A semiconductor plant needs a wall-mounted gas regulator panel between its mains and one process tool. Clean-room operators shut off, regulate and read each gas by hand; the wall has no power. There are eight independent lines: 1 to 4 carry utility gases, 5 to 7 high-purity process gases, and 8 is process vacuum, which needs no regulation. All gases are inert.

On lines 1 to 4 and 8, staff must see at a glance whether the line is open, and shut it in one movement. The regulators' wearing parts must come out from the front. The outside is wiped with alcohol.

Mains come up from below on the left, with line 1 leftmost. The tool's lines leave downward on the right, in any order. All sixteen ends face down at one level, cut square for orbital welding: 12.7 × 0.9 mm tube, but 6.35 × 0.9 mm on line 5. The flat wall takes tapping screws.

| Need | Target or limit |
|---|---|
| Yearly volume | 60 panels |
| Width × height × depth, controls in any position | 1,450 × 1,200 × 230 mm |
| Width across the tool's eight tubes | 320 mm |
| Total mass; heaviest single lift | 45 kg; 10 kg |
| Supply; proof pressure, lines 1–7 | 10 bar; 15 bar |
| Regulated outlet | 0.5 to 6 bar |
| Flow, standard l/min: lines 1–4; 5; 6–7 | 300; 50; 150 |
| Outlet drop at that flow, set at 5 bar | 0.5 bar at most |
| Vacuum, line 8 | 150 mbar absolute |
| Pressure shown | 0 to 10 bar; line 8, full vacuum to atmosphere |
| Helium leak per joint, lines 5–7 | 1 × 10⁻⁸ mbar l/s |
| Tube bores, lines 5–7 | Ra 0.3 µm |
| Torque on any control | 1.5 N m at most |
| Push at a shut-off's handle, against its stop | 50 N |
| Free width between pressure controls | 50 mm |

## Design

## What the loads say

Gas sets the strength of the small parts and barely troubles the tubes. At 15 bar a 12.7 × 0.9 tube sees 1.5 × 10.9 / (2 × 0.9) = 9 MPa. The same pressure on a regulator's 47 mm chamber pushes its bonnet off with 1.5 × π × 23.5² = 2.6 kN.

The wall has an easy time: 38 kg on 16 screws is 23 N each in shear, and hanging about 0.1 m out it pulls the upper eight with 373 × 0.1 / 0.6 / 8 = 8 N each. The 10 kg lift limit matters more, because it rules out a panel that arrives in one piece.

## Getting eight tubes across without a crossing

The tool's order is free, so I reverse it. Line 1 takes the outermost riser and the highest crossing, and line 8 the innermost and lowest. The tubes then nest as eight U shapes in one plane, 91 mm from the wall, with two bends each. Keeping the order 1 to 8 would make tubes cross, and call for a second plane and offset bends.

Crossings are 40 mm apart. Risers are 38 mm apart, so the bundle measures 7 × 38 + 12.7 = 279 mm. The large tubes bend at 38 mm, three diameters.

On the left, one 41 mm strut rail and a 15 mm high backplate put the plate's face 56 mm from the wall. On the right, two stacked rails reach 82 mm, and a cushion brings the risers into the same plane.

## How close the lines can stand

The pitch is 115 mm. Between the widest knobs, 56 mm across, that leaves 59 mm for a hand.

The tightest place is line 8's lever, which swings past line 7's regulator. Their centres are √(115² + 11²) = 115.5 mm apart; less the lever's 86 and the bonnet's 25, 4.5 mm is left. At 110 mm pitch they would touch.

## Choices weighed

| Question | Taken | Rejected, and why |
|---|---|---|
| What carries the lines | Eight folded 1.5 mm trays | One common board: a 38 kg lift. Flat plates as stiff as the trays: 5.7 mm thick, 2.3 kg each against 0.8, so 50 kg in all |
| Shut-off, lines 1–4 and 8 | Ball valve with lever | Handwheel: several movements, and its position doesn't show |
| Shut-off, lines 5–7 | Metal diaphragm valve | Ball valve: its stem packing is a sliding leak path |
| Joints, lines 5–7 | Welded glands, metal gasket | Ferrules: a crevice up to 10 mm deep round each tube |
| Regulator's sensing element | Unpierced metal foil | Piston: a sliding seal in the gas |

Lines 1–4 and 8 keep twin-ferrule joints, which need no welding inside the panel.

## Six bar from a hand-turned spring

All seven regulators share one range spring of 87 N/mm. Lines 1–4 compress it 10 mm, to 880 N; lines 5–7 have a smaller foil and need 7.5 mm, to 660 N. The poppet takes up to 64 N of that: 14 N from its spring and 50 N from 10 bar on its 8 mm seat.

- Lines 1–4: the foil works at about 37.5 mm diameter, so (880 − 64) / 1,104 mm² gives 7.4 bar.
- Lines 5–7: at about 32 mm, (660 − 64) / 804 mm² gives 7.4 bar too.

The foil's own stiffness and the drop under flow come off this, which is why I don't aim for 6 exactly.

The M10 × 1 screw needs 880 × (0.16 + 0.15 × 4.7 / 0.87) = 0.85 N m, and about 0.2 more at its tip: 1.1 N m. It holds its own setting. Backed fully out, it leaves the spring unloaded.

The foil seals on a bead 0.3 mm wide. On lines 1–4, 100 N m on the M54 bonnet gives about 100 / (0.2 × 0.054) = 9.3 kN, or 200 MPa on the bead, well above the 2.6 kN of proof load. A slip ring stands still under the turning bonnet, so the foil isn't twisted.

## Shutting off

The ball valve turns 90° between two lugs on its own lever and a 4 mm pin. A 50 N push at 86 mm puts 50 × 86 / 14 = 307 N on the pin, 2.3 mm above the body: 112 MPa in bending. The stem is spared the twist, and takes a side push. A disc spring keeps the packing loaded as it wears.

The diaphragm valves press a domed 0.15 mm foil onto a plastic seat, 7.5 mm in bore on lines 6–7 and 4.4 mm on line 5. A plastic button keeps the stem's twist off the foil.

## Reading without power

Each gauge is a Bourdon tube with a 6.5:1 sector and pinion. Seven read −1 to 11 bar, so full supply stays on the scale if a regulator seat leaks. Line 8 has a thinner-walled tube and reads −1 to 2 bar.

Marks alone would show that the pointer moves, but no value. So the dials are engraved with figures and a unit for each scale: bar outside, 2 to 2.5 mm high, and psi inside, smaller.

## Making sixty a year

| Pieces | Material | Process |
|---|---|---|
| Backplates, brackets, straps | Stainless 304 | Laser-cut and folded; inside bends 1.5 mm |
| Rails | 304 strut | Sawn, slotted |
| Tubes | 316L; those of lines 5–7 electropolished | Sawn or bent |
| Fittings, regulator and valve bodies | 316 and 316L | Turned and milled from bar |
| Regulator and valve foils | Stainless spring steel 301 | Blanked, pressed |
| Valve and regulator seats | PCTFE, PTFE | Turned |
| Large cushions (840 a year), end caps | PP | Moulded, with draft |
| Small cushions (120 a year) | PP | Milled; too few for a mould |
| Tube supports | Aluminium 6061 | Milled |
| Knobs | Aluminium, acetal | Turned, milled |
| Gauge cases, bezels | 304 | Spun |
| Gauge movement | Brass, 304 | Laser-cut, turned, hobbed |
| Gauge dials | Aluminium 5052 | Laser-cut, painted white, engraved and filled black |

All tubes of lines 5–7 are bought polished, because a long bore is easier to polish straight than bent, and tails sawn from plain tube would need polishing afterwards.

Bought parts are the inlet filters, hairsprings, O-rings, disc springs, stop pins, channel and clinch nuts, standard screws, nuts and washers, and, once it is on the list of pieces, the oxygen alarm that is packed with each panel.

## Order of assembly

1. Weld the process glands to regulator bodies, tees and tubes, each with its nut already on, before any plastic goes in.
2. Build regulators, valves and gauges on the bench, then join each line and screw it to its labelled tray.
3. Screw the rails to the wall, the stacked pairs first.
4. Hang the lines from 8 to 1, each followed by its overhead tube and riser clamps, so the innermost U goes in first.
5. Hang the oxygen alarm, then weld the sixteen ends and test.

## Check against the brief

| Target | Verdict |
|---|---|
| 60 a year | Met by the processes above; the special tools are small moulds, press tools and spinning mandrels |
| Size | Met: 1,307 wide with line 1's lever shut, 1,072 high, 205 deep with a knob fully out |
| Tool's tubes | Met: 279 mm |
| Mass; lift | Met: 38 kg estimated; each line is lifted alone, at an estimated 5 kg or less |
| Supply and proof pressure | To be tested |
| Outlet 0.5–6 bar | Met by calculation, about 7 bar at the knob's stop |
| Flow and drop | To be tested; estimated drops 0.4, 0.1 and 0.3 bar for lines 1–4, 5 and 6–7 |
| Vacuum | To be tested |
| Pressure shown | Met: −1 to 11 bar; line 8, −1 to 2 bar |
| Helium leak | To be tested |
| Bore finish | To be measured: all tubes of lines 5–7 are ordered at Ra 0.25 µm |
| Torque | Knobs met, 1.1 N m; valves to be tested, about 1 N m expected |
| 50 N at the handle | Met: pin at 112 MPa, where even soft 303 stainless bears 190; on a handwheel it makes only 0.93 N m, less than the 1 N m or so that shuts the valve |
| Between knobs | Met: 59 mm |
| Seen at a glance, one movement | Met: 90° lever |
| Front service | Missed as yet: the parts come out forwards, but 100 N m on the bonnet can put 100 / 0.02 = 5 kN on each of the body's two M5 screws, enough to yield them. A tool that holds the body past its ports must be worked out; the model has none |
| Ends, wall, alcohol | Ends and wall met: ends level and square, rails held by tapping screws. Alcohol to be tested on the polycarbonate windows |

The missing holding tool holds up release, and so does the oxygen alarm until it is on the list of pieces. These weak spots remain. I accept all but the valve foils' life and the vented gas, which stay open:

- A diaphragm valve's seat is staked in, so it is renewed with its body.
- The valve foils work hard when shut, at an estimated 900 MPa; their life must be tested before release, and the dome lowered if it falls short.
- With its poppet wide open, a regulator may droop by 1.4 to 1.8 bar.
- Bonnets vent to the room, which suits inert gases only. Even these can suffocate if a foil tears: at 10 bar the 2 mm vent passes about 400 l/min of nitrogen, and to hold the room's oxygen at 19.5% against that takes 400 × 19.5 / (20.9 − 19.5) = 5,600 l/min of fresh air, and nearly three times as much for helium. The room's own figure isn't known: the buyer must give it, and if it is too low, the adjusting screws must be sealed in their bonnets, and the vents tapped and piped out of the room; on lines 1–4 the vents must also move nearer the wall, as the knobs now cover them when screwed fully in. A battery-run oxygen alarm comes with each panel in any case. It hangs beside it at head height, set to 19.5%, and staff leave when it sounds. The model and its list of pieces have no such alarm yet.
- Ferrule joints hold tubes 12.7 mm deep, so those lines can't be pulled straight forward.

design.py (build123d, millimetres) builds the pieces and their assembly, and ends with product, the parts list, where each made piece names the folder of its shop programs. Its other words: bodies: what moves as one, the first standing still; joins: how the copies of a body hold; joints: a tree, each at 0 in the pose drawn; stops: copies that meet at the end of a range; loops: pins that close a linkage; couples: gears, screws, belts and cables; followers: pushed along until they touch; springs: their two ends; order: each copy with the way it comes from, and how far; show: about six seconds of the product at work; stands: false if it is held, hung or bolted down; mounted: what a wall, door or bench holds; bends: pressed aside as the other moves; yearly: how many are made in a year; spec: the ratings, loads, sizes and flows of such a product; drives: what moves each axis; tools: tool points with their payload. Part 1 of 4:

FILE: design.py
"""Eight-line point-of-use gas regulator panel on wall rails.

The wall is y = 0 and line 1 stands at x = 0. Valves, regulators and brackets are built with their origin on the
tube's axis, gauges with theirs on the socket's flange, all with Y up the line and Z away from the wall; fittings with Z along the tube.
"""

import math
from types import SimpleNamespace as Sizes

from build123d import *


# ---------------------------------------------------------------- layout
LINES = range(1, 9)
UTILITY_LINES, SMALL_LINE, PURE_LINES, VACUUM_LINE = (1, 2, 3, 4), 5, (5, 6, 7), 8
LINE_PITCH = 115
TUBE_OUT = 91  # tube axes from the wall
RISER_X, RISER_PITCH = 1178, 38
CROSS_Z, CROSS_PITCH = 1066, 40
PLATE_Z, RAIL_SPACING = 410, 600  # tails and risers end at z = 0 in weld ends
RAIL_ZS = (PLATE_Z - RAIL_SPACING / 2, PLATE_Z + RAIL_SPACING / 2)
REGULATOR_Z, VACUUM_VALVE_Z = 345, 356
SPOOL = 73
SUPPLY_BAR, QUARTER_TURN = 10, 90
PRESS, PLASTIC_PRESS = 0.02, 0.08  # interference of pressed parts
PLAY = 0.05  # running clearance of spindles
DRILL_POINT = 0.3  # height of a 118 degree point, in diameters
DRAFT = 1  # of mouldings

# Threads: diameter and pitch
M2, M4, M5, M6, M8, M10 = (Sizes(d=d, p=p) for d, p in ((2, 0.4), (4, 0.7), (5, 0.8), (6, 1), (8, 1.25), (10, 1.5)))
SPARE_TURNS = 1.5  # of thread left beyond a screwed piece that must clamp
CLEAR = {2: 2.2, 4: 4.5, 5: 5.5}
CLAMP_BOLT, SET_SCREW, RAIL_BOLT, RAIL_WASHER = 20, 8, 25, 4

# ---------------------------------------------------------------- frame
# 41 x 41 slotted strut
RAIL = Sizes(size=41, t=2, bend=2, mouth=22, lip=7, slot=(28, 14), first=28, pitch=50, hole=6)
LONG_RAIL = Sizes(x=-48, length=900, webs=(0, 4, 8, 10, 14, 16))
SHORT_RAIL = Sizes(x=853, length=365, webs=(1, 5), bolted=(1, 5))
END_CAP = Sizes(t=3, depth=10, wall=1.8, tight=0.08, seat=3, corner=3, root=0.7)
CHANNEL_NUT = Sizes(w=20, length=36, t=9, groove=1, play=0.1)
SHEET = 1.5  # backplates, brackets and straps; also their inside bend radius
PLATE = Sizes(w=80, length=640, face=558, high=15, skirt=12, relief=3, notch=4, hole=11)
STAND_OFF = TUBE_OUT - RAIL.size - PLATE.high
LABEL = Sizes(w=45, h=89, t=0.2, x=12, y=152.5)
SUPPORT = Sizes(w=32, t=10, cap=10, gap=0.6, screws=21, y=266, head=7.5, seat=5.8, tap=9)  # screwed on from behind
BODY_BACK, BODY_SCREWS, BODY_TAP = 15, 20, 8  # two M5 holes in the back of a regulator or valve
FOOT, FOOT_HOLE = 14, 8  # of a hat bracket, from its crown
REGULATOR_BRACKET = Sizes(name="Regulator bracket", crown=50, w=50, turn=0, screw_angle=0, holes=((-17, 1), (17, 1), (-17, -1), (17, -1)))
VALVE_BRACKET = Sizes(name="Valve bracket", crown=36, w=36, turn=90, screw_angle=35, holes=((11, 1), (-11, -1)))
CLINCH = {4: Sizes(d=7.9, h=2, shank=5.4), 6: Sizes(d=11, h=4, shank=8.7)}
RAIL_FACE = 2 * RAIL.size - TUBE_OUT  # of the stacked rails, from a riser's axis
STRAP = Sizes(w=19, length=27, y=-10, crown=21, hook=6.5, hook_h=6, barb=1.5, play=0.5)
CUSHION = Sizes(w=15.6, length=48, lip=12, pad=31, pad_top=10, gap=3, play=0.2, edge=2, sole=8, blend=1)
PRESSURE_PLATE = Sizes(w=14, length=24, t=3, z=9, recess=25)
DUST_CAP = Sizes(x=900, out=24, d=22, rim=24, h=27, wall=1.5, rib=3, ribs=(0, 7, 14))
SPARE_LARGE, SPARE_SMALL = ((994, 22), (1076, 20)), ((958, 20), (1022, 22), (1040, 47), (1124, 22))  # x, and from the wall

# ---------------------------------------------------------------- tubes and fittings
LARGE_TUBE = Sizes(d=12.7, wall=0.9, bend=38)  # 1/2 x 0.035 inch
SMALL_TUBE = Sizes(d=6.35, wall=0.9, bend=15)  # 1/4 x 0.035 inch
# Twin-ferrule tube ends, 1/2 inch (3/4-20) and 1/4 inch (7/16-20); z = 0 is the body's mouth
FERRULE_CONE, FERRULE_LAND, END_RELIEF = 20, 0.3, 2.3
# The last 1 1/4 turns of the nut drive the front ferrule so far into the body, and the back ferrule so far into the front one, and leave a gap between them
PULL_UP = Sizes(front=0.9, back=0.4, gap=0.5, bite=0.03)
LARGE_END = Sizes(tube=LARGE_TUBE, thread=Sizes(d=19.05, p=1.27), neck=17.2, length=11.8, socket=12.8, depth=12.7, mouth=15.6, bore=10.4,
                  af=22.23, nut=17.5, core=17.8, back=10.2, ferrule=16.8, nose=3, front=4, rear=7.2, cam=1.2, cone=14.5, groove=0)
SMALL_END = Sizes(tube=SMALL_TUBE, thread=Sizes(d=11.11, p=1.27), neck=9.3, length=8.4, socket=6.5, depth=7.9, mouth=8.3, bore=4.8,
                  af=14.29, nut=12.7, core=9.8, back=7.4, ferrule=9.2, nose=1.8, front=2.8, rear=5, cam=0.8, cone=16, groove=0.15)
UNION_TEE = Sizes(block=21, mouth=25.8, branch=8, edge=1.5)
REDUCER = Sizes(hexagon=5, mouth=51.4)  # from the tee's centre
CONNECTOR = Sizes(mouth=57.8, hexagon=9, collar=22)  # its mouth from the regulator's centre
# O-ring port and stud to SAE J1926, 3/4-16, with a 908 ring; depths from the port's face
PORT = Sizes(thread=Sizes(d=19.05, p=1.588), mouth=20.65, cone=15, recess=2.5, tapped=14.3, core=17.5, stud=11.1, neck=16.7, relief=2.8, ring=16.4, cord=2.2)
# Face seal 1/2 (7/8-14) and face seal 1/4 (9/16-18); z = 0 is the bead's tip
BEAD, BEAD_R, GLAND_HEAD, GLAND_COLLAR, GLAND_NECK, GASKET, LEAK_HOLE = 0.4, 1, 3.3, 4.8, 12, 0.7, 1.6
BITE = 0.05  # of each bead into the gasket, once the nut is tight
BEAD_GAP = GASKET - 2 * BITE
LARGE_SEAL = Sizes(name="face seal 1/2", tube=LARGE_TUBE, thread=Sizes(d=22.23, p=1.814), bore=10.2, bead=14.5, head=18.8, collar=20.1, core=20.4, neck=15.2, nose=19.4,
                   male=19, relief=3, male_af=23.81, male_hexagon=7.5, female=14.2, af=27, nut=22.4, back_bore=15.5, gasket=(19.8, 11.2),
                   gland=37, port_gland=30, block=18, run=22.5)
SMALL_SEAL = Sizes(name="face seal 1/4", tube=SMALL_TUBE, thread=Sizes(d=14.29, p=1.411), bore=4.6, bead=7.85, head=11.4, collar=12.65, core=12.9, neck=8.9, nose=12.2,
                   male=15.7, relief=2.4, male_af=15.88, male_hexagon=7.1, female=12.7, af=19.05, nut=20.6, back_bore=9.1, gasket=(11.9, 5.6),
                   gland=40, port_gland=18, block=11, run=15.5)
WELD_END, WELD_STUB = 6, 7  # length over which a fitting has the tube's wall; of a regulator's stubs
BRANCH, BRANCH_BORE = SMALL_SEAL.run, 4.4  # of both weld tees

# ---------------------------------------------------------------- regulators (heights from the ports' axis)
# 100 and 80 N m on the bonnets press the foils, of 0.007 and 0.005 inch, on their beads with 200 MPa or more
UTILITY = Sizes(d=60, flats=55, thread=Sizes(d=54, p=1.5), neck=51.8, rim=50, chamber=47, ring=61, ring_top=36, blend=3, step=48, step_top=41, barrel=40,
                wrench=36, wrench_from=75, travel=10, foil=0.18, centre=27, span=48, fold=0.7, backing=0.25)
PURE = Sizes(d=50, flats=46, thread=Sizes(d=45, p=1.5), neck=42.8, rim=41, chamber=38, ring=50, ring_top=35, blend=2, step=43, step_top=42, barrel=36,
             wrench=32, wrench_from=80, travel=7.5, foil=0.127, centre=25, span=39, fold=0.55, backing=0.2)
STUB_END = PURE.flats / 2 + WELD_STUB
# Working parts, the same in both kinds; all that lies on the foil stands higher by its thickness
REG = Sizes(shoulder=13, thread_from=15.5, thread_to=25, floor=24, land=28, well=14, well_floor=-3.5, guide=3.6, way=6.5, outlet=6, outlet_y=14,
            port_floor=10, bore=30.5, recess=35, lead=0.5, ceiling=78, vent=2, vent_z=56, folds=2)
RIM_BEAD = Sizes(crest=0.3, h=0.5)
SLIP_RING = Sizes(t=3.5, ramp=3, wall=1.1, skirt=2, play=0.1)
SEAT = Sizes(d=16, bore=8, z=14, h=2.5, squeeze=0.05)  # Cv about 0.5 wide open; 300 l/min lift the poppet 0.15, and the outlet droops 0.4 bar
RETAINER = Sizes(thread=Sizes(d=20, p=1), thread_from=18, nose=18.6, af=17, head=2.5, bore=9)
POPPET = Sizes(nose=3, head=10, cone=120, under=11, stem=3.5, end=-9, gap=0.05, stroke=0.5, travel=1)
FILTER = Sizes(d=12, wall=0.8, top=10, rim=1.5, hole=4, window=4, rows=(0.5, 5.5))
SPRING_PLATE = Sizes(d=34, t=2, foot=29, flat=20, crown=0.1, play=0.2, lift=0.25, drop=POPPET.gap + POPPET.stroke)  # with the gap, 0.3 is left for the seat to bed
SPRING_BUTTON, SPRING_SPIGOT = Sizes(d=30.3, t=2, cup=14, cup_floor=-1), Sizes(d=19.4, h=4)
POPPET_SPRING = Sizes(d=6, wire=0.8, coils=8, free=18)  # 14 N on the seat
RANGE_SPRING = Sizes(d=29, wire=4.5, coils=3.25, free=40.1, fitted=40)
BACK_OFF = 1.5  # the screw goes so much further out than where it meets the spring: one that is coiled 1.4 too long still comes free
ADJUSTER = Sizes(thread=Sizes(d=10, p=1), collar=13, collar_h=1.8, collar_top=REG.ceiling - BACK_OFF, tip=5, neck=8.6, relief=2, top=109, slot=1.5)
RETAINER_TAPPED, BONNET_TAPPED = RETAINER.thread_from - SPARE_TURNS * RETAINER.thread.p, REG.thread_to + SPARE_TURNS * UTILITY.thread.p
POPPET_SPRING_Z = REG.well_floor + FILTER.wall
SLIP_RING_TOP = REG.land + SLIP_RING.t
SPRING_Z = SLIP_RING_TOP + SPRING_PLATE.drop + SPRING_PLATE.t
BUTTON_Z = SPRING_Z + RANGE_SPRING.fitted
KNOB = Sizes(top=112, hub=98, hub_top=104, plug=2)
INSERT = Sizes(af=22, d=24, corner=3, head_top=101.5, shank=13, proud=0.5)
GREY_KNOB = Sizes(d=52, skirt=50, bottom=64, bore=41, ceiling=KNOB.hub, pocket=25, plug=27, sunk=0.5, rim=31, flutes=6, flute=16, flute_depth=3, flute_from=77, blend=8)
BLACK_KNOB = Sizes(d=56, skirt=46, bottom=86, lobes_from=94, bore=37, ceiling=KNOB.hub + INSERT.proud, pocket=30, plug=32, sunk=0, flutes=8, flute=22, flute_depth=2.7)
PLUG = Sizes(skirt=4.5, wall=0.8, band=2, relief=0.3, play=0.2)
PRY_NOTCH = Sizes(w=3, reach=3, under=1)  # beyond and under the plug's head; on the black knobs
KNOB_TURNS = {1: 15, 2: 55, 3: 240, 4: 178, 5: 15, 6: 0, 7: 40}

# ---------------------------------------------------------------- ball valves (from the ball's centre)
BALL_VALVE = Sizes(af=27, half=18, end=7)
# Working parts
BALL = Sizes(d=15.5, width=12, bore=9, chamber=16.5, slot=2.6, slot_floor=5.6)
BALL_SEAT = Sizes(inner=5.2, outer=8.5, float=0.15, squeeze=0.03)
SEAT_SEAL = Sizes(ring=12.5, cord=1.5, room=1.2)  # squeezed 20%: it presses its seat on the ball with about 70 N
BODY_SEAL = Sizes(ring=16, cord=1.5, bore=18.4, at=9, groove=2)
END_THREAD, END_THREAD_FROM, END_THREAD_TO, END_NECK = Sizes(d=20, p=1), 12.5, 16.5, 18.6
BODY_THREAD_FROM = END_THREAD_FROM - END_THREAD.p  # a turn deeper than the end piece goes
STEM = Sizes(d=M8.d, hole=8.1, tang=2.5, tang_from=5.8, tang_to=7.9, collar=10, collar_top=8.9, spot_face=10.2, shoulder=14, flats=5, top=21.5,
             dip=13.94)  # sunk so far, it passes through the chamber
THRUST_WASHER = 0.6
PACKING = Sizes(d=11, z=10.7, h=2, squeeze=0.04)
PACKING_GLAND = Sizes(d=10.9, top=14.1)  # 0.6 proud of the body, to follow the packing
DISC_SPRING = Sizes(d=16, bore=8.2, t=0.6, free=1.05, fitted=0.7)  # 400 N: 9 MPa on the packing
STOP = Sizes(pin=4, length=8, y=14, z=9, lug=5)  # the pin and the lever's lugs
LEVER = Sizes(t=2, hub=23, w=15, crank=13.5, angle=60, rise=11.5, play=0.1)
TAB_WASHER = Sizes(d=17, t=0.5, edge=6, tab=6, high=3.5, nut=13)
GRIP = Sizes(root=22, tip=86, tip_r=5.5, flank=109, wall=2)
LEVER_Z, LEVER_KNEE = PACKING_GLAND.top + DISC_SPRING.fitted, LEVER.crank + LEVER.rise / math.tan(math.radians(LEVER.angle))

# ---------------------------------------------------------------- diaphragm valves (heights from the ports' axis)
# Cv about 0.65 and 0.3; 40 and 30 N m on the nuts press the foils on their beads with 250 MPa; the working parts
LARGE_VALVE = Sizes(seal=LARGE_SEAL, half=38.5, w=34, way=8, thread=Sizes(d=30, p=1), neck=28.4, nut=34, rim=28.6, chamber=26, inlet=7.5, seat=11.5, collar=12.5,
                    outlet=6, outlet_y=9.9, dome=1, button=12, crown=60, guide=13.2, bonnet=40.2, turn=450)
SMALL_VALVE = Sizes(seal=SMALL_SEAL, half=29.2, w=27, way=SMALL_SEAL.bore, thread=Sizes(d=26, p=1), neck=24.4, nut=30, rim=24.6, chamber=22, inlet=4.4, seat=9, collar=10,
                    outlet=4, outlet_y=8.25, dome=0.7, button=9, crown=45, guide=10.2, bonnet=40.5, turn=315)
VALVE = Sizes(top=11.5, thread_from=13.5, land=20, floor=18.5, past=1, port_floor=16, edge=2, foil=0.15, preload=0.1, vent_z=22.8)
VALVE_FACE = VALVE.land - RIM_BEAD.h
VALVE_SEAT = Sizes(bottom=16.5, edge=0.3, squeeze=0.1)  # about 1 N m on the handwheel squeezes it so far
SEAT_STAKE = 0.3  # a coned punch leans the collar in so far, over the seat's shoulder
VALVE_BUTTON = Sizes(guide=23.5, top=27.5, play=0.1)
VALVE_STEM = Sizes(thread=Sizes(d=8, p=0.75), head=10, tip=4, bottom=28.3, shoulder=31, neck=6.8, hub=41.5, d=6, flat=2.5, top=52.5)
VALVE_BONNET = Sizes(flange=24.5, d=17, relief=1.3, wrench=14, wrench_from=33.5)
BONNET_NUT = Sizes(bottom=13, top=27.5, thread_to=21)
HANDWHEEL = Sizes(d=37, bottom=37, top=53, bore=18, dish=27, dish_depth=1.2, screw_z=46.5, tapped=11)

# ---------------------------------------------------------------- gauges (heights from the middle of the socket's flange)
CASE = Sizes(d=51, t=0.6, h=22, flange=56, hole=19, corner=1, vent=3, vent_y=15)  # the vent in its back
BEZEL = Sizes(opening=49, bore=56.5, t=0.5, lip=3.5, roll=45)  # the rolled lip
WINDOW = Sizes(d=54.5, t=2, gasket=1, gasket_bore=50, squeeze=0.15)
WINDOW_Z = CASE.h + WINDOW.gasket - WINDOW.squeeze
DIAL = Sizes(d=49.5, hole=4, engraved=0.3, t=0.8, z=16, start=225, sweep=270, ticks=60, major=5, r=16, gap=0.6, tick=1.8, long_tick=3, line=0.3,
             bar_r=21.75, psi_r=9.8, psi_size=2.3)  # where the figures stand, and the type size of the inner ones
POINTER = Sizes(z=19.3, t=1, length=18.5, tail=8.5, hub=4.6, tip=0.6, root=1.6, fan=6, bar=2.6)
TUBE_SOCKET = Sizes(length=39.5, af=14, hexagon=18, bore=4.4)
STUB_GROOVE = Sizes(d=SMALL_TUBE.d - 2 * SMALL_END.groove,
                    ends=[SMALL_END.depth - TUBE_SOCKET.length + z for z in (-SMALL_END.nose, SMALL_END.front + PULL_UP.gap)])
SEAL_SOCKET = Sizes(length=25)
PRESSURE_REST, VACUUM_REST = 22.5, 90  # degrees to a bar, and so from the scale's start to zero: -1 to 11 bar, and -1 to 2 bar
PSI, PRESSURE_PSI, VACUUM_PSI = 14.5, Sizes(top=160, step=4), Sizes(top=30, step=1)  # psi to a bar, and the inner scales
PRESSURE_FIGURES, VACUUM_FIGURES = Sizes(step=1, size=3.5), Sizes(step=0.5, size=2.8)  # of the outer scales: bar from one to the next, and type size
# Movement
SOCKET = Sizes(flange=24, face=0.7, spigot=8, spigot_top=2.5, bore=3)
CASE_BACK = -SOCKET.face - CASE.t
BLOCK = Sizes(w=14, top=9, knee=15, foot=23, toe=4, way=2, way_z=4.85, cross=0.6, plug=2)  # the cross hole is the restrictor
# Hard-drawn tube, proof stress 650 MPa or more: it bears 350 MPa at 11 bar and 475 at 15 bar; the vacuum tube 170 at 2 bar
BOURDON = Sizes(r=19.5, h=7, w=1.1, corner=0.5, root=260, pocket=1)
BOURDON_SEATED = math.degrees(BOURDON.pocket / BOURDON.r)
PRESSURE_TUBE = Sizes(rest=PRESSURE_REST, wall=0.2, tail=5.6)  # uncurls 0.75 degrees to a bar; tail: where its link is clamped in the sector's slot
VACUUM_TUBE = Sizes(rest=VACUUM_REST, wall=0.1, tail=5)  # 2.7 degrees to a bar
TIP = Sizes(size=5, bottom=0.7, tap=3.6)
GEAR = Sizes(module=0.3, pinion=12, sector=78, cut=17, shift=0.3, backlash=0.02, angle=20)  # in mesh beyond the 15 bar proof pressure
ARBOR_X = GEAR.module * (GEAR.pinion + GEAR.sector) / 2
GEAR_RATIO = GEAR.sector / GEAR.pinion
MOVEMENT = Sizes(t=1, rim=3, pivot=2.2, pillar=4, pillars=((-4, -11.5), (4, -11.5)), stud=3, tap=2.8)
PILLAR_SPIGOT = Sizes(d=2.97, hole=3, h=0.8, neck=1.5, relief=0.7)
SECTOR = Sizes(z=11.5, t=1.5, slot=(4.5, 7), slot_w=2.1, hub=5.4, arbor=3, collar=4)
LINK = Sizes(length=9, w=5, t=0.5, pin=2.97, hole=3, head=4.2, head_h=1, slot=1, stud=3, neck=1.5, relief=0.7, play=0.1, swing=15)
LINK_NUT = Sizes(w=6.8, t=1.2, slot=4.3)
PINION = Sizes(shaft=2.5, teeth_to=13.3, nose=2)
HAIRSPRING = Sizes(z=13.9, h=0.6, t=0.08, collet=3.8, gain=0.35, half_turns=8, eye=4.8, wound=180)
HAIRSPRING_REACH = math.hypot(*MOVEMENT.pillars[0]) - MOVEMENT.pillar / 2
BACK_PLATE_TOP, SECTOR_TOP, FRONT_PLATE_Z = BLOCK.top + MOVEMENT.t, SECTOR.z + SECTOR.t, DIAL.z - MOVEMENT.t
PILLAR_TOP, PILLAR_STUD = FRONT_PLATE_Z + PILLAR_SPIGOT.h, BACK_PLATE_TOP - PILLAR_SPIGOT.h - PILLAR_SPIGOT.relief


# ---------------------------------------------------------------- heights along each line
def line_x(n):
    return (n - 1) * LINE_PITCH


def riser_x(n):
    return RISER_X - (n - 1) * RISER_PITCH


def line_tube(n):
    return SMALL_TUBE if n == SMALL_LINE else LARGE_TUBE


def line_valve(n):
    return SMALL_VALVE if n == SMALL_LINE else LARGE_VALVE


def heights(n):
    """The top of line n's tail, the centres of its valve and tee, and the start of its overhead tube."""
    if n in PURE_LINES:
        valve = line_valve(n)
        seal = valve.seal
        port, run = STUB_END + seal.port_gland + BEAD_GAP, seal.run + seal.gland
        valve_z, tee_z, joint = REGULATOR_Z - port - valve.half, REGULATOR_Z + port + run, BEAD_GAP + seal.port_gland
        return Sizes(tail=valve_z - valve.half - joint, valve=valve_z, tee=tee_z, overhead=tee_z + run + joint)
    port, run = CONNECTOR.mouth - LARGE_END.depth, UNION_TEE.mouth - LARGE_END.depth
    outlet = BALL_VALVE.half + LARGE_END.length - LARGE_END.depth
    valve_z = VACUUM_VALVE_Z if n == VACUUM_LINE else REGULATOR_Z - port - SPOOL - outlet
    spools = [valve_z + outlet] if n == VACUUM_LINE else [valve_z + outlet, REGULATOR_Z + port]
    tee_z = spools[-1] + SPOOL + run
    return Sizes(tail=valve_z - outlet - BALL_VALVE.end, valve=valve_z, spools=spools, tee=tee_z, overhead=tee_z + run)


def overhead_path(n):
    """Corners of line n's overhead tube in its own XZ plane, from the stick to the riser's foot."""
    top, reach = CROSS_Z - (n - 1) * CROSS_PITCH, riser_x(n) - line_x(n)
    return [(0, heights(n).overhead), (0, top), (reach, top), (reach, 0)]


def bracket_holes(bracket):
    return [(x, side * (bracket.crown / 2 + FOOT_HOLE)) for x, side in bracket.holes]


def brackets(n):
    """Line n's hat brackets, each with its height."""
    under_valve = [(VALVE_BRACKET, heights(n).valve)] if n in PURE_LINES else []
    return [] if n == VACUUM_LINE else [(REGULATOR_BRACKET, REGULATOR_Z), *under_valve]


def plate_nuts(n):
    """Where line n's backplate has clinch nuts for its brackets."""
    return [Pos(0, z - PLATE_Z) * Rot(0, 0, size.turn) * Pos(*hole) for size, z in brackets(n) for hole in bracket_holes(size)]


def wall_holes(size):
    return [RAIL.first + (web + 0.5) * RAIL.pitch for web in size.webs]


def polar(r, angle):
    return Vector(r * math.cos(math.radians(angle)), r * math.sin(math.radians(angle)))


def bearing(v):
    return math.degrees(math.atan2(v.Y, v.X))


def corner_angle(a, b, opposite):
    return math.degrees(math.acos((a * a + b * b - opposite * opposite) / (2 * a * b)))


def sector_angle(reading):
    return (reading - DIAL.sweep / 2) / GEAR_RATIO


def sector_pin(tube, reading):
    return Vector(ARBOR_X, 0) + polar(tube.tail, sector_angle(reading))


def linkage(tube):
    """A gauge at rest: its tip pin, the end of its Bourdon tube, and the arc's centroid, about which the tip swings."""
    tail, pin_r = sector_pin(tube, tube.rest), math.hypot(BOURDON.r, TIP.size / 2)
    pin_angle = bearing(tail) + corner_angle(tail.length, pin_r, LINK.length)
    end = pin_angle + math.degrees(math.atan(TIP.size / 2 / BOURDON.r))
    half = math.radians(BOURDON.root - end) / 2
    return Sizes(pin=polar(pin_r, pin_angle), end=end, pivot=polar(BOURDON.r * math.sin(half) / half, (BOURDON.root + end) / 2))


def tip_swing(tube, reading):
    """Degrees that the Bourdon tube uncurls to bring the pointer to a reading."""
    still = linkage(tube)
    arm, reach = still.pin - still.pivot, sector_pin(tube, reading) - still.pivot
    return round(bearing(reach) + corner_angle(reach.length, arm.length, LINK.length) - bearing(arm), 2)


# ---------------------------------------------------------------- features
UPWARD, DOWNWARD = Rot(-90, 0, 0), Rot(90, 0, 0)  # turn Z up or down the line


def half_section(*points):
    """Half section of a turned piece, from (diameter, z) pairs."""
    with BuildSketch(Plane.XZ) as half:
        Polygon(*[(d / 2, z) for d, z in points], align=None)
    return half.sketch


def folded(plane, corners, t, radius):
    """Section of a bent strip, from the corners of its middle line and its inside radius."""
    with BuildSketch(plane) as strip:
        with BuildLine():
            middle = Wire(FilletPolyline(*corners, radius=radius + t / 2, mode=Mode.PRIVATE).edges())
            add([middle.offset_2d(t / 2, side=side, closed=False) for side in (Side.LEFT, Side.RIGHT)])
            for end in (0, 1):
                across = (middle % end).rotate(Axis.Z, 90) * (t / 2)
                Line(middle @ end - across, middle @ end + across)
        make_face()
    return strip.sketch


def drafted(plane, w, z0, z1):
    """Section of a moulded block, w wide at z0, that narrows upward."""
    with BuildSketch(plane) as section, Locations((0, (z0 + z1) / 2)):
        Trapezoid(w, z1 - z0, 90 - DRAFT)
    return section.sketch


def barrel(d, z0, z1, mode=Mode.ADD):
    with Locations((0, 0, (z0 + z1) / 2)):
        Cylinder(d / 2, abs(z1 - z0), mode=mode)


def block(w, length, z0, z1, mode=Mode.ADD):
    with Locations((0, 0, (z0 + z1) / 2)):
        Box(w, length, abs(z1 - z0), mode=mode)


def taper(d0, z0, d1, z1, mode=Mode.ADD):
    (low, d_low), (high, d_high) = sorted([(z0, d0), (z1, d1)])
    with Locations((0, 0, (low + high) / 2)):
        Cone(d_low / 2, d_high / 2, high - low, mode=mode)


def bore(d, z0, z1):
    barrel(d, z0, z1, Mode.SUBTRACT)


def drill(d, mouth, floor):
    """A blind hole with the drill's point."""
    bore(d, mouth, floor)
    taper(d, floor, 0, floor + math.copysign(DRILL_POINT * d, floor - mouth), Mode.SUBTRACT)


def tap(thread, mouth, floor):
    """A blind tapped hole, drilled three pitches deeper."""
    drill(thread.d - thread.p, mouth, floor + math.copysign(3 * thread.p, floor - mouth))
    bore(thread.d, mouth, floor)


def stud(thread, root, tip):
    """An outside thread with its lead-in."""
    lead = tip - math.copysign(0.6 * thread.p, tip - root)
    barrel(thread.d, root, lead)
    taper(thread.d, lead, thread.d - 1.2 * thread.p, tip)


def hexagon(af, z0, z1):
    """A hexagon with its corners turned off at 30 degrees."""
    over = 1.2 * af
    lead = (over - af) / 2 * math.tan(math.radians(30))
    with BuildPart(mode=Mode.PRIVATE) as nut:
        with BuildSketch(Plane.XY.offset(z0)):
            RegularPolygon(af / 2, 6, major_radius=False)
        extrude(amount=z1 - z0)
        revolve(half_section((0, z0), (af - 0.1, z0), (over, z0 + lead), (over, z1 - lead), (af - 0.1, z1), (0, z1)), mode=Mode.INTERSECT)
    add(nut.part)


def flats(across, d, z0, z1):
    """Two flats that face Y on a round of diameter d."""
    with GridLocations(0, across + d, 1, 2):
        block(2 * d, d, z0, z1, Mode.SUBTRACT)


def rim_bead(inner, outer, foot, crest):
    """A ridge between two diameters, whose narrow crest beds in and seals metal to metal."""
    middle = (inner + outer) / 2
    revolve(half_section((inner, foot), (outer, foot), (middle + RIM_BEAD.crest, crest), (middle - RIM_BEAD.crest, crest)))


def ring(d, hole, z0, z1):
    with BuildPart() as piece:
        barrel(d, z0, z1)
        if hole:
            bore(hole, z0, z1)
    return piece.part


# ---------------------------------------------------------------- standard parts
def pan_screw(d, length, head, high):
    """Pan head with a cross recess."""
    with BuildPart() as screw:
        barrel(head, 0, high)
        fillet(screw.edges().sort_by(Axis.Z)[-1], high / 2)
        with Locations(Rot(0, 0, 45), Rot(0, 0, -45)):
            block(head / 2, d / 5, high / 2, high, Mode.SUBTRACT)
        barrel(d, -length, 0)
        chamfer(screw.edges().sort_by(Axis.Z)[0], d / 10)
    return screw.part


def key_socket(af, z0, z1):
    with BuildSketch(Plane.XY.offset(z0)) as key:
        RegularPolygon(af / 2, 6, major_radius=False)
    extrude(key.sketch, amount=z1 - z0, mode=Mode.SUBTRACT)


def cap_screw(thread, length, head, key):
    with BuildPart() as screw:
        barrel(head, 0, thread.d)
        chamfer(screw.edges().sort_by(Axis.Z)[-1], thread.d / 10)
        stud(thread, 0, -length)
        key_socket(key, 0.45 * thread.d, thread.d)
    return screw.part


def hexagon_bolt(thread, length, af, high):
    with BuildPart() as bolt:
        hexagon(af, 0, high)
        stud(thread, 0, -length)
    return bolt.part


def thin_nut(thread, af, high):
    with BuildPart() as nut:
        hexagon(af, 0, high)
        bore(thread.d, 0, high)
    return nut.part


def clinch_nut(thread):
    size = CLINCH[thread.d]
    with BuildPart() as nut:
        barrel(size.d, 0, size.h)
        barrel(size.shank, -0.9, 0)
        bore(thread.d, -0.9, size.h)
    return nut.part


def make_wall_screw():
    return pan_screw(5.5, 25, 10.4, 4.5)


def make_bracket_screw():
    return pan_screw(M4.d, 8, 8, 3.1)


def make_dial_screw():
    return pan_screw(M2.d, 4, 4, 1.6)


def make_rail_bolt():
    return cap_screw(M10, RAIL_BOLT, 16, 8)


def make_cap_screw():
    return cap_screw(M4, 12, 7, 3)


def make_body_screw():
    return cap_screw(M5, 8, 8.5, 4)


def make_plate_bolt():
    return hexagon_bolt(M10, RAIL_BOLT, 16, 6.4)


def make_clamp_bolt():
    return hexagon_bolt(M6, CLAMP_BOLT, 10, 4)


def make_rail_washer():
    return ring(25, 10.5, 0, RAIL_WASHER)


def make_disc_spring():
    """Drawn as fitted, three quarters flat."""
    size = DISC_SPRING
    with BuildPart() as spring:
        revolve(half_section((size.bore, 0), (size.d, size.fitted - size.t), (size.d, size.fitted), (size.bore, size.t)))
    return spring.part


def make_knob_nut():
    return thin_nut(ADJUSTER.thread, 16, 5)


def make_lever_nut():
    return thin_nut(M8, TAB_WASHER.nut, 4)


def make_plate_nut():
    return clinch_nut(M4)


def make_strap_nut():
    return clinch_nut(M6)


def o_ring(size):
    with BuildPart() as seal:
        Torus((size.ring + size.cord) / 2, size.cord / 2)
    return seal.part


def make_body_seal():
    return o_ring(BODY_SEAL)


def make_seat_seal():
    return o_ring(SEAT_SEAL)


def make_port_seal():
    return o_ring(PORT)


def make_set_screw():
    with BuildPart() as screw:
        stud(M4, 0, -SET_SCREW)
        key_socket(2, -2.5, 0)
    return screw.part


def make_stop_pin():
    with BuildPart() as pin:
        barrel(STOP.pin, 0, STOP.length)
        chamfer(pin.edges().filter_by(GeomType.CIRCLE), STOP.pin / 10)
    return pin.part


def make_channel_nut():
    """The rail's lips stand in its two grooves."""
    with BuildPart() as nut:
        with BuildSketch():
            RectangleRounded(CHANNEL_NUT.w, CHANNEL_NUT.length, 1)
            Circle(M10.d / 2, mode=Mode.SUBTRACT)
        extrude(amount=-CHANNEL_NUT.t)
        with GridLocations(0, RAIL.mouth + RAIL.t, 1, 2):
            block(CHANNEL_NUT.w, RAIL.t + 2 * CHANNEL_NUT.play, -CHANNEL_NUT.groove, 0, Mode.SUBTRACT)
    return nut.part


# ---------------------------------------------------------------- rails, backplates, supports and clamps
def rail(size):
    """Lipped channel along X, its back on z = 0."""
    side, lip, back, front = (RAIL.size - RAIL.t) / 2, (RAIL.mouth + RAIL.t) / 2, RAIL.t / 2, RAIL.size - RAIL.t / 2
    half = [(lip, RAIL.size - RAIL.lip), (lip, front), (side, front), (side, back)]
    with BuildPart() as piece:
        extrude(folded(Plane.YZ, half + [(-y, z) for y, z in reversed(half)], RAIL.t, RAIL.bend), amount=size.length, dir=(1, 0, 0))
        with BuildSketch():
            with Locations(*[(x, 0) for x in range(RAIL.first, size.length, RAIL.pitch)]):
                SlotOverall(*RAIL.slot)
            with Locations(*[(x, 0) for x in wall_holes(size)]):
                Circle(RAIL.hole / 2)
        extrude(amount=RAIL.t, mode=Mode.SUBTRACT)
    return piece.part


def make_long_rail():
    return rail(LONG_RAIL)


def make_short_rail():
    return rail(SHORT_RAIL)


def make_end_cap():
    """Its hollow plug grips, on a seat without draft, between the rail's sides, back and lips."""
    wide, deep = RAIL.size - 2 * RAIL.t + END_CAP.tight, RAIL.size - RAIL.t - RAIL.lip + END_CAP.tight
    middle = Plane.XY.shift_origin((0, (RAIL.lip - RAIL.t) / 2))
    with BuildPart() as cap:
        with BuildSketch(middle) as plug:
            RectangleRounded(wide, deep, END_CAP.corner)
        extrude(amount=-END_CAP.seat)
        extrude(cap.faces().sort_by(Axis.Z)[0], amount=END_CAP.depth - END_CAP.seat, taper=3 * DRAFT)
        with BuildSketch(middle.offset(-END_CAP.depth)):
            RectangleRounded(wide - 2 * END_CAP.wall, deep - 2 * END_CAP.wall, END_CAP.corner - END_CAP.wall)
        extrude(amount=END_CAP.depth, taper=DRAFT, mode=Mode.SUBTRACT)
        with BuildSketch():
            RectangleRounded(RAIL.size, RAIL.size, RAIL.bend + RAIL.t)
        extrude(amount=END_CAP.t, taper=DRAFT)
        fillet(cap.edges().group_by(Axis.Z)[-1], 0.8)
        fillet(cap.faces().sort_by_distance(middle.origin)[0].edges(), END_CAP.root)
        with BuildSketch(Plane.XZ), Locations((wide / 2 + END_CAP.root, 0)):
            Circle(END_CAP.root)
        sweep(path=plug.sketch.face().outer_wire(), mode=Mode.SUBTRACT)  # a round-bottomed relief, clear of the rail's sawn edge
    return cap.part


def backplate(nut_holes):
    """A shallow tray, its face on z = 0, with a foot for the rail at each end."""
    step, foot = (PLATE.face - SHEET) / 2, SHEET / 2 - PLATE.high
    along = [(-PLATE.length / 2, foot), (-step, foot), (-step, -SHEET / 2), (step, -SHEET / 2), (step, foot), (PLATE.length / 2, foot)]
    side = (PLATE.w - SHEET) / 2
    across = [(-side, -PLATE.skirt), (-side, -SHEET / 2), (side, -SHEET / 2), (side, -PLATE.skirt)]
    flat = PLATE.face - 5 * SHEET
    with BuildPart() as plate:
        extrude(folded(Plane.YZ, along, SHEET, SHEET), amount=PLATE.w / 2, both=True)
        with GridLocations(PLATE.w, 0, 2, 1):
            block(2 * PLATE.notch, flat, -SHEET, 0, Mode.SUBTRACT)
        extrude(folded(Plane.XZ, across, SHEET, SHEET), amount=flat / 2 - PLATE.relief, both=True)
        with GridLocations(0, RAIL_SPACING, 1, 2):
            bore(PLATE.hole, -PLATE.high, 0)
        with GridLocations(SUPPORT.screws, 2 * SUPPORT.y, 2, 2):
            bore(CLEAR[4], -SHEET, 0)
        for hole in nut_holes:
            with Locations(hole):
                bore(CLINCH[4].shank, -SHEET, 0)
    return plate.part


def make_regulator_backplate():
    return backplate(plate_nuts(UTILITY_LINES[0]))


def make_valve_backplate():
    return backplate(plate_nuts(PURE_LINES[-1]))


def make_small_valve_backplate():
    return backplate(plate_nuts(SMALL_LINE))


def make_plain_backplate():
    return backplate(plate_nuts(VACUUM_LINE))


def make_label():
    with BuildPart() as label:
        with BuildSketch():
            RectangleRounded(LABEL.w, LABEL.h, 1.5)
        extrude(amount=LABEL.t)
    return label.part


def tube_groove(tube, length):
    with Locations(UPWARD):
        bore(tube.d, -length / 2, length / 2)


def tube_support(tube):
    with BuildPart() as support:
        block(SUPPORT.w, SUPPORT.t, -STAND_OFF, -SUPPORT.gap / 2)
        tube_groove(tube, SUPPORT.t)
        with GridLocations(SUPPORT.screws, 0, 2, 1):
            tap(M4, -SUPPORT.gap / 2, -SUPPORT.tap)
            tap(M4, -STAND_OFF, SUPPORT.tap - STAND_OFF)
    return support.part


def support_cap(tube):
    with BuildPart() as cap:
        block(SUPPORT.w, SUPPORT.t, SUPPORT.gap / 2, SUPPORT.cap)
        tube_groove(tube, SUPPORT.t)
        with GridLocations(SUPPORT.screws, 0, 2, 1):
            bore(CLEAR[4], 0, SUPPORT.cap)
            bore(SUPPORT.head, SUPPORT.seat, SUPPORT.cap)
    return cap.part


def make_large_support():
    return tube_support(LARGE_TUBE)


def make_small_support():
    return tube_support(SMALL_TUBE)


def make_large_support_cap():
    return support_cap(LARGE_TUBE)


def make_small_support_cap():
    return support_cap(SMALL_TUBE)


def hat_bracket(size):
    leg, toe = (size.crown - SHEET) / 2, size.crown / 2 + FOOT
    crown, foot = -BODY_BACK - SHEET / 2, SHEET / 2 - STAND_OFF
    with BuildPart() as bracket:
        extrude(folded(Plane.YZ, [(-toe, foot), (-leg, foot), (-leg, crown), (leg, crown), (leg, foot), (toe, foot)], SHEET, SHEET), amount=size.w / 2, both=True)
        with Locations(*bracket_holes(size)):
            bore(CLEAR[4], -STAND_OFF, SHEET - STAND_OFF)
        with PolarLocations(BODY_SCREWS / 2, 2, size.screw_angle - size.turn):
            bore(CLEAR[5], -BODY_BACK - SHEET, -BODY_BACK)
    return bracket.part


def make_regulator_bracket():
    return hat_bracket(REGULATOR_BRACKET)


def make_valve_bracket():
    return hat_bracket(VALVE_BRACKET)


def strap_leg():
    """Outline (y, z) of a strap's leg. Its hook passes the rail's mouth from the front, and drops behind the lower lip, in line with the bolt."""
    low, high, neck = STRAP.y - STRAP.length / 2, STRAP.y + STRAP.length / 2, STRAP.play - RAIL.mouth / 2
    shoulder, lip = RAIL_FACE + STRAP.barb + STRAP.play, RAIL_FACE - RAIL.lip
    throat, hook, toe = neck - RAIL.t - 2 * STRAP.play, neck - STRAP.hook, lip - STRAP.hook_h
    return [(low, STRAP.crown), (low, shoulder), (neck, shoulder), (neck, lip), (throat, lip), (throat, lip + STRAP.barb), (hook, lip + STRAP.barb),
            (hook, toe), (high, toe), (high, STRAP.crown)]


def make_clamp_strap():
    """A U over the riser; its bolt, at 1.5 N m, presses the plate on the pad, and so pulls the hooks tight."""
    leg, crown, toe = (STRAP.w - SHEET) / 2, STRAP.crown - SHEET / 2, RAIL_FACE - RAIL.lip - STRAP.hook_h
    with BuildPart() as strap:
        extrude(folded(Plane.XZ, [(-leg, toe), (-leg, crown), (leg, crown), (leg, toe)], SHEET, SHEET), amount=STRAP.length, both=True)
        with BuildSketch(Plane.YZ):
            Polygon(*strap_leg(), align=None)
        extrude(amount=STRAP.w, both=True, mode=Mode.INTERSECT)
        with Locations((0, STRAP.y)):
            bore(CLINCH[6].shank, 0, STRAP.crown)
    return strap.part


def saddle(length, z0, z1):
    """A moulded block for the large tube, which tapers from z0 to z1."""
    with BuildPart() as piece:
        extrude(drafted(Plane.YZ, length, z0, z1), amount=CUSHION.w, both=True)
        fillet(piece.edges().filter_by(Axis.X).group_by(Axis.Z)[-1], CUSHION.edge)
        extrude(drafted(Plane.XZ, CUSHION.w, z0, z1), amount=length, both=True, mode=Mode.INTERSECT)
        tube_groove(LARGE_TUBE, length)
    return piece.part


def cushion_block():
    return saddle(CUSHION.length, RAIL_FACE - CUSHION.lip, -CUSHION.gap / 2)


def cushion_hollow():
    """The room between the lips; it rises at 45 degrees on each side of the sole, to keep the wall even."""
    inside, foot = RAIL.size + 2 * CUSHION.play + 2 * CUSHION.lip * math.tan(math.radians(DRAFT)), RAIL_FACE - CUSHION.lip
    rise = (CUSHION.w - CUSHION.sole) / 2 + 2 * CUSHION.blend
    side = [(CUSHION.sole / 2 + rise, foot), (CUSHION.sole / 2 + rise, RAIL_FACE + rise), (CUSHION.sole / 2, RAIL_FACE)]
    with BuildPart() as hollow:
        with BuildSketch(Plane.XZ) as section:
            Polygon(*side, *[(-x, z) for x, z in reversed(side)], align=None)
            fillet(section.vertices().group_by(Axis.Y)[1], CUSHION.edge)
        extrude(amount=inside, both=True)
        extrude(drafted(Plane.YZ, inside, foot, 0), amount=CUSHION.w, both=True, mode=Mode.INTERSECT)
        ends = [edge for k in (0, -1) for edge in hollow.faces().sort_by(Axis.Y)[k].edges()]
        fillet([edge for edge in ends if edge.center().Z > RAIL_FACE - CUSHION.blend], CUSHION.blend)
    return hollow.part


def make_large_cushion():
    """Lies across the rail, behind the riser, with a lip over each side."""
    with BuildPart() as cushion:
        add(cushion_block())
        add(cushion_hollow(), mode=Mode.SUBTRACT)
    return cushion.part


def make_small_cushion():
    """Milled, as too few are needed to pay for a mould."""
    foot = RAIL_FACE - CUSHION.lip
    with BuildPart() as cushion:
        block(CUSHION.w, CUSHION.length, foot, -CUSHION.gap / 2)
        block(CUSHION.w, RAIL.size + 2 * CUSHION.play, foot, RAIL_FACE, Mode.SUBTRACT)
        fillet(cushion.edges().filter_by(Axis.X).group_by(Axis.Z)[-1], CUSHION.edge)
        fillet(cushion.edges().filter_by(Axis.X).group_by(Axis.Z)[1], RAIL.bend + RAIL.t)
        tube_groove(SMALL_TUBE, CUSHION.length)
    return cushion.part


def make_large_clamp_pad():
    """The pressure plate lies between its two raised ends."""
    with BuildPart() as pad:
        add(saddle(CUSHION.pad, CUSHION.gap / 2, CUSHION.pad_top))
        with BuildSketch(Plane.YZ) as recess:
            with Locations((0, PRESSURE_PLATE.z + PRESSURE_PLATE.t / 2)):
                Trapezoid(PRESSURE_PLATE.recess, PRESSURE_PLATE.t, 90 + 3 * DRAFT)
            fillet(recess.vertices().group_by(Axis.Y)[0], (PRESSURE_PLATE.recess - PRESSURE_PLATE.length) / 3)
        extrude(amount=CUSHION.w, both=True, mode=Mode.SUBTRACT)
    return pad.part


def make_small_clamp_pad():
    with BuildPart() as pad:
        block(CUSHION.w, CUSHION.pad, CUSHION.gap / 2, CUSHION.pad_top)
        fillet(pad.edges().filter_by(Axis.X).group_by(Axis.Z)[-1], CUSHION.edge)
        tube_groove(SMALL_TUBE, CUSHION.pad)
        block(CUSHION.w, PRESSURE_PLATE.recess, PRESSURE_PLATE.z, CUSHION.pad_top, Mode.SUBTRACT)
    return pad.part


def make_pressure_plate():
    """Takes the bolt's turning tip, and spreads its force over the pad at under 4 MPa."""
    with BuildPart() as plate:
        with BuildSketch():
            RectangleRounded(PRESSURE_PLATE.w, PRESSURE_PLATE.length, 1.5)
        extrude(amount=PRESSURE_PLATE.t)
    return plate.part


def make_dust_cap():
    """Pushes over a 1/2 inch tube end's thread."""
    with BuildPart() as cap:
        barrel(DUST_CAP.d, 0, DUST_CAP.h)
        fillet(cap.edges().sort_by(Axis.Z)[-1], 2)
        for z in DUST_CAP.ribs:
            barrel(DUST_CAP.rim, z, z + DUST_CAP.rib)
        bore(DUST_CAP.d - 2 * DUST_CAP.wall, 0, DUST_CAP.h - DUST_CAP.wall)
    return cap.part


def blanking_cap(seal):
    """Shuts a male face seal while its line is open."""
    with BuildPart() as cap:
        hexagon(seal.af, 0, seal.nut)
        barrel(seal.neck, seal.nut, seal.nut + 2.5)
        bore(seal.core, 0, seal.female)
        bore(seal.thread.d, 0, seal.female - 2 * seal.thread.p)
    return cap.part


def make_large_blanking_cap():
    return blanking_cap(LARGE_SEAL)


def make_small_blanking_cap():
    return blanking_cap(SMALL_SEAL)


# ---------------------------------------------------------------- tubes
def straight_tube(tube, length):
    return ring(tube.d, tube.d - 2 * tube.wall, 0, length)


def make_spool():
    return straight_tube(LARGE_TUBE, SPOOL)


def make_utility_tail():
    return straight_tube(LARGE_TUBE, heights(UTILITY_LINES[0]).tail)


def make_small_tail():
    return straight_tube(SMALL_TUBE, heights(SMALL_LINE).tail)


def make_process_tail():
    return straight_tube(LARGE_TUBE, heights(PURE_LINES[-1]).tail)


def make_vacuum_tail():
    return straight_tube(LARGE_TUBE, heights(VACUUM_LINE).tail)


def overhead_tube(n):
    tube, corners = line_tube(n), overhead_path(n)
    with BuildPart() as piece:
        with BuildLine(Plane.XZ):
            FilletPolyline(*corners, radius=tube.bend)
        with BuildSketch(Plane.XY.offset(corners[0][1])):
            Circle(tube.d / 2)
            Circle(tube.d / 2 - tube.wall, mode=Mode.SUBTRACT)
        sweep()
    return piece.part


def make_overhead_tube_1():
    return overhead_tube(1)


def make_overhead_tube_2():
    return overhead_tube(2)


def make_overhead_tube_3():
    return overhead_tube(3)


def make_overhead_tube_4():
    return overhead_tube(4)


def make_overhead_tube_5():
    return overhead_tube(5)


def make_overhead_tube_6():
    return overhead_tube(6)


def make_overhead_tube_7():
    return overhead_tube(7)


def make_overhead_tube_8():
    return overhead_tube(8)


# ---------------------------------------------------------------- twin-ferrule fittings
def cone_d(end, z):
    return end.mouth + 2 * z * math.tan(math.radians(FERRULE_CONE))


def tube_end(end, root):
    """The threaded end of a fitting, its neck reaching back to root."""
    barrel(end.neck, root, END_RELIEF - end.length)
    stud(end.thread, END_RELIEF - end.length, 0)


def tube_socket(end):
    """The socket and camming mouth in such an end."""
    bore(end.socket, -end.depth, 0)
    taper(cone_d(end, -2 * end.nose), -2 * end.nose, end.mouth, 0, Mode.SUBTRACT)


def tube_nut(end):
    mouth = end.back - end.nut
    with BuildPart() as nut:
        hexagon(end.af, mouth, end.back)
        bore(end.socket, mouth, end.back)
        bore(end.core, mouth, end.rear)
        bore(end.thread.d, mouth, end.front)
    return nut.part


def front_ferrule(end, pulled_up=True):
    """As turned, it slides on the tube, and only its nose meets the body's cone; pulled up, it fills the cone and seals on the tube."""
    hole, cone, out = (end.tube.d - 2 * end.groove, FERRULE_CONE, 0) if pulled_up else (end.socket, end.cone, PULL_UP.front)
    nose, back, mouth = out - end.nose, out + end.front, end.tube.d + 2 * end.cam
    heel = nose + (end.ferrule - cone_d(end, nose)) / 2 / math.tan(math.radians(cone))
    with BuildPart() as ferrule:
        revolve(half_section((hole, nose), (cone_d(end, nose), nose), (end.ferrule, heel), (end.ferrule, back), (mouth, back), (hole, back - (mouth - hole) / 2)))
    return ferrule.part


def back_ferrule(end, pulled_up=True):
    """As turned, it slides on the tube; pulled up, the front ferrule's mouth has cammed its nose into the tube, and its flange still stands clear."""
    edge = end.tube.d - 2 * (end.groove + PULL_UP.bite) if pulled_up else end.socket  # the waist that the ferrules press into a drawn tube is left out
    out = 0 if pulled_up else PULL_UP.back
    front, rear, neck = out + end.front, out + end.rear, end.tube.d + 2 * end.cam
    nose, flange = front - end.cam + FERRULE_LAND, front + PULL_UP.gap
    with BuildPart() as ferrule:
        revolve(half_section((edge, nose), (end.tube.d + 2 * (FERRULE_LAND + out), nose), (neck, front), (neck, flange), (end.ferrule, flange), (end.ferrule, rear),
                             (end.socket, rear), (end.socket, flange)))
    return ferrule.part


def make_large_tube_nut():
    return tube_nut(LARGE_END)


def make_small_tube_nut():
    return tube_nut(SMALL_END)


def make_large_front_ferrule():
    return front_ferrule(LARGE_END)


def make_small_front_ferrule():
    return front_ferrule(SMALL_END)


def make_large_back_ferrule():
    return back_ferrule(LARGE_END)


def make_small_back_ferrule():
    return back_ferrule(SMALL_END)


TEE_MOUTHS = [way * Pos(0, 0, UNION_TEE.mouth) for way in (UPWARD, DOWNWARD, Rot(0, 0, 0))]


def make_union_tee():
    with BuildPart() as tee:
        Box(UNION_TEE.block, UNION_TEE.block, UNION_TEE.block)
        chamfer(tee.edges().filter_by(Axis.Y), UNION_TEE.edge)
        with Locations(*TEE_MOUTHS):
            tube_end(LARGE_END, UNION_TEE.block / 2 - UNION_TEE.mouth)
            tube_socket(LARGE_END)
        with Locations(UPWARD):
            bore(LARGE_END.bore, -UNION_TEE.mouth, UNION_TEE.mouth)
        bore(UNION_TEE.branch, 0, UNION_TEE.mouth)
    return tee.part


def make_reducer():
    """A 1/2 inch stub with a 1/4 inch tube end, for the gauge."""
    tip, shoulder = UNION_TEE.mouth - LARGE_END.depth - REDUCER.mouth, -SMALL_END.length
    with BuildPart() as reducer:
        barrel(LARGE_TUBE.d, tip, shoulder - REDUCER.hexagon)
        hexagon(SMALL_END.af, shoulder - REDUCER.hexagon, shoulder)
        tube_end(SMALL_END, shoulder)
        tube_socket(SMALL_END)
        bore(SMALL_END.bore, tip, 0)
    return reducer.part

def make_port_connector():
    """1/2 inch tube end to an O-ring stud; its collar seats on the regulator's flat."""
    shoulder, face = -LARGE_END.length - CONNECTOR.hexagon, UTILITY.flats / 2 - CONNECTOR.mouth
    tip = face - PORT.stud
    with BuildPart() as connector:
        hexagon(LARGE_END.af, shoulder, -LARGE_END.length)
        barrel(CONNECTOR.collar, face, shoulder)
        barrel(PORT.neck, face - PORT.relief, face)
        stud(PORT.thread, face - PORT.relief, tip)
        tube_end(LARGE_END, -LARGE_END.length)
        tube_socket(LARGE_END)
        bore(LARGE_END.bore, tip, 0)
    return connector.part


# ---------------------------------------------------------------- face-seal fittings
def bead(seal):
    with Locations((0, 0, -BEAD_R)):
        Torus(seal.bead / 2, BEAD_R)


def male_thread(seal):
    barrel(seal.nose, -seal.male, seal.relief - seal.male)
    stud(seal.thread, seal.relief - seal.male, -GLAND_COLLAR)


def male_end(seal):
    """A male face seal turned on a body."""
    male_thread(seal)
    barrel(seal.nose, -GLAND_COLLAR, -BEAD)
    bead(seal)


def weld_end(seal, end):
    """Opens a fitting's end to the tube's wall, for the orbital weld."""
    if seal.bore < seal.tube.d - 2 * seal.tube.wall:
        drill(seal.tube.d - 2 * seal.tube.wall, end, end - math.copysign(WELD_END, end))


def gland(seal, length):
    with BuildPart() as piece:
        barrel(seal.tube.d, -length, -GLAND_NECK)
        barrel(seal.neck, -GLAND_NECK, -GLAND_COLLAR)
        barrel(seal.collar, -GLAND_COLLAR, -GLAND_HEAD)
        barrel(seal.head, -GLAND_HEAD, -BEAD)
        bead(seal)
        bore(seal.bore, -length, 0)
        weld_end(seal, -length)
    return piece.part


def female_nut(seal):
    back = seal.female - seal.nut
    with BuildPart() as nut:
        hexagon(seal.af, back, seal.female)
        bore(seal.back_bore, back, seal.female)
        bore(seal.core, -GLAND_COLLAR, seal.female)
        bore(seal.thread.d, GLAND_HEAD, seal.female)
        with Locations(Rot(0, 0, 60) * UPWARD):
            bore(LEAK_HOLE, -seal.af, seal.af)
    return nut.part


def male_nut(seal):
    back = -seal.male - seal.male_hexagon
    with BuildPart() as nut:
        hexagon(seal.male_af, back, -seal.male)
        male_thread(seal)
        bore(seal.back_bore, back, 0)
    return nut.part


def weld_tee(seal):
    with BuildPart() as tee:
        Box(seal.block, seal.block, seal.block)
        barrel(SMALL_TUBE.d, 0, BRANCH)
        with Locations(UPWARD):
            barrel(seal.tube.d, -seal.run, seal.run)
            bore(seal.bore, -seal.run, seal.run)
            for end in (-seal.run, seal.run):
                weld_end(seal, end)
        bore(BRANCH_BORE, 0, BRANCH)
    return tee.part


def make_large_gland():
    return gland(LARGE_SEAL, LARGE_SEAL.gland)


def make_small_gland():
    return gland(SMALL_SEAL, SMALL_SEAL.gland)


def make_short_gland():
    return gland(SMALL_SEAL, SMALL_SEAL.port_gland)


def make_large_short_gland():
    return gland(LARGE_SEAL, LARGE_SEAL.port_gland)


def make_large_female_nut():
    return female_nut(LARGE_SEAL)


def make_small_female_nut():
    return female_nut(SMALL_SEAL)


def make_large_male_nut():
    return male_nut(LARGE_SEAL)


def make_small_male_nut():
    return male_nut(SMALL_SEAL)


def make_large_gasket():
    return ring(*LARGE_SEAL.gasket, 0, GASKET)


def make_small_gasket():
    return ring(*SMALL_SEAL.gasket, 0, GASKET)


def make_large_weld_tee():
    return weld_tee(LARGE_SEAL)


def make_small_weld_tee():
    return weld_tee(SMALL_SEAL)


# ---------------------------------------------------------------- regulators
def o_ring_port(face):
    """A flat-bottomed tapped hole, with a cone at its mouth that squeezes the ring."""
    bore(PORT.core, face, REG.port_floor)
    bore(PORT.thread.d, face, face - PORT.tapped)
    taper(PORT.mouth, face, PORT.mouth - 2 * PORT.recess * math.tan(math.radians(PORT.cone)), face - PORT.recess, Mode.SUBTRACT)


def inlet_way(seal):
    return min(REG.way, seal.bore) if seal else REG.way
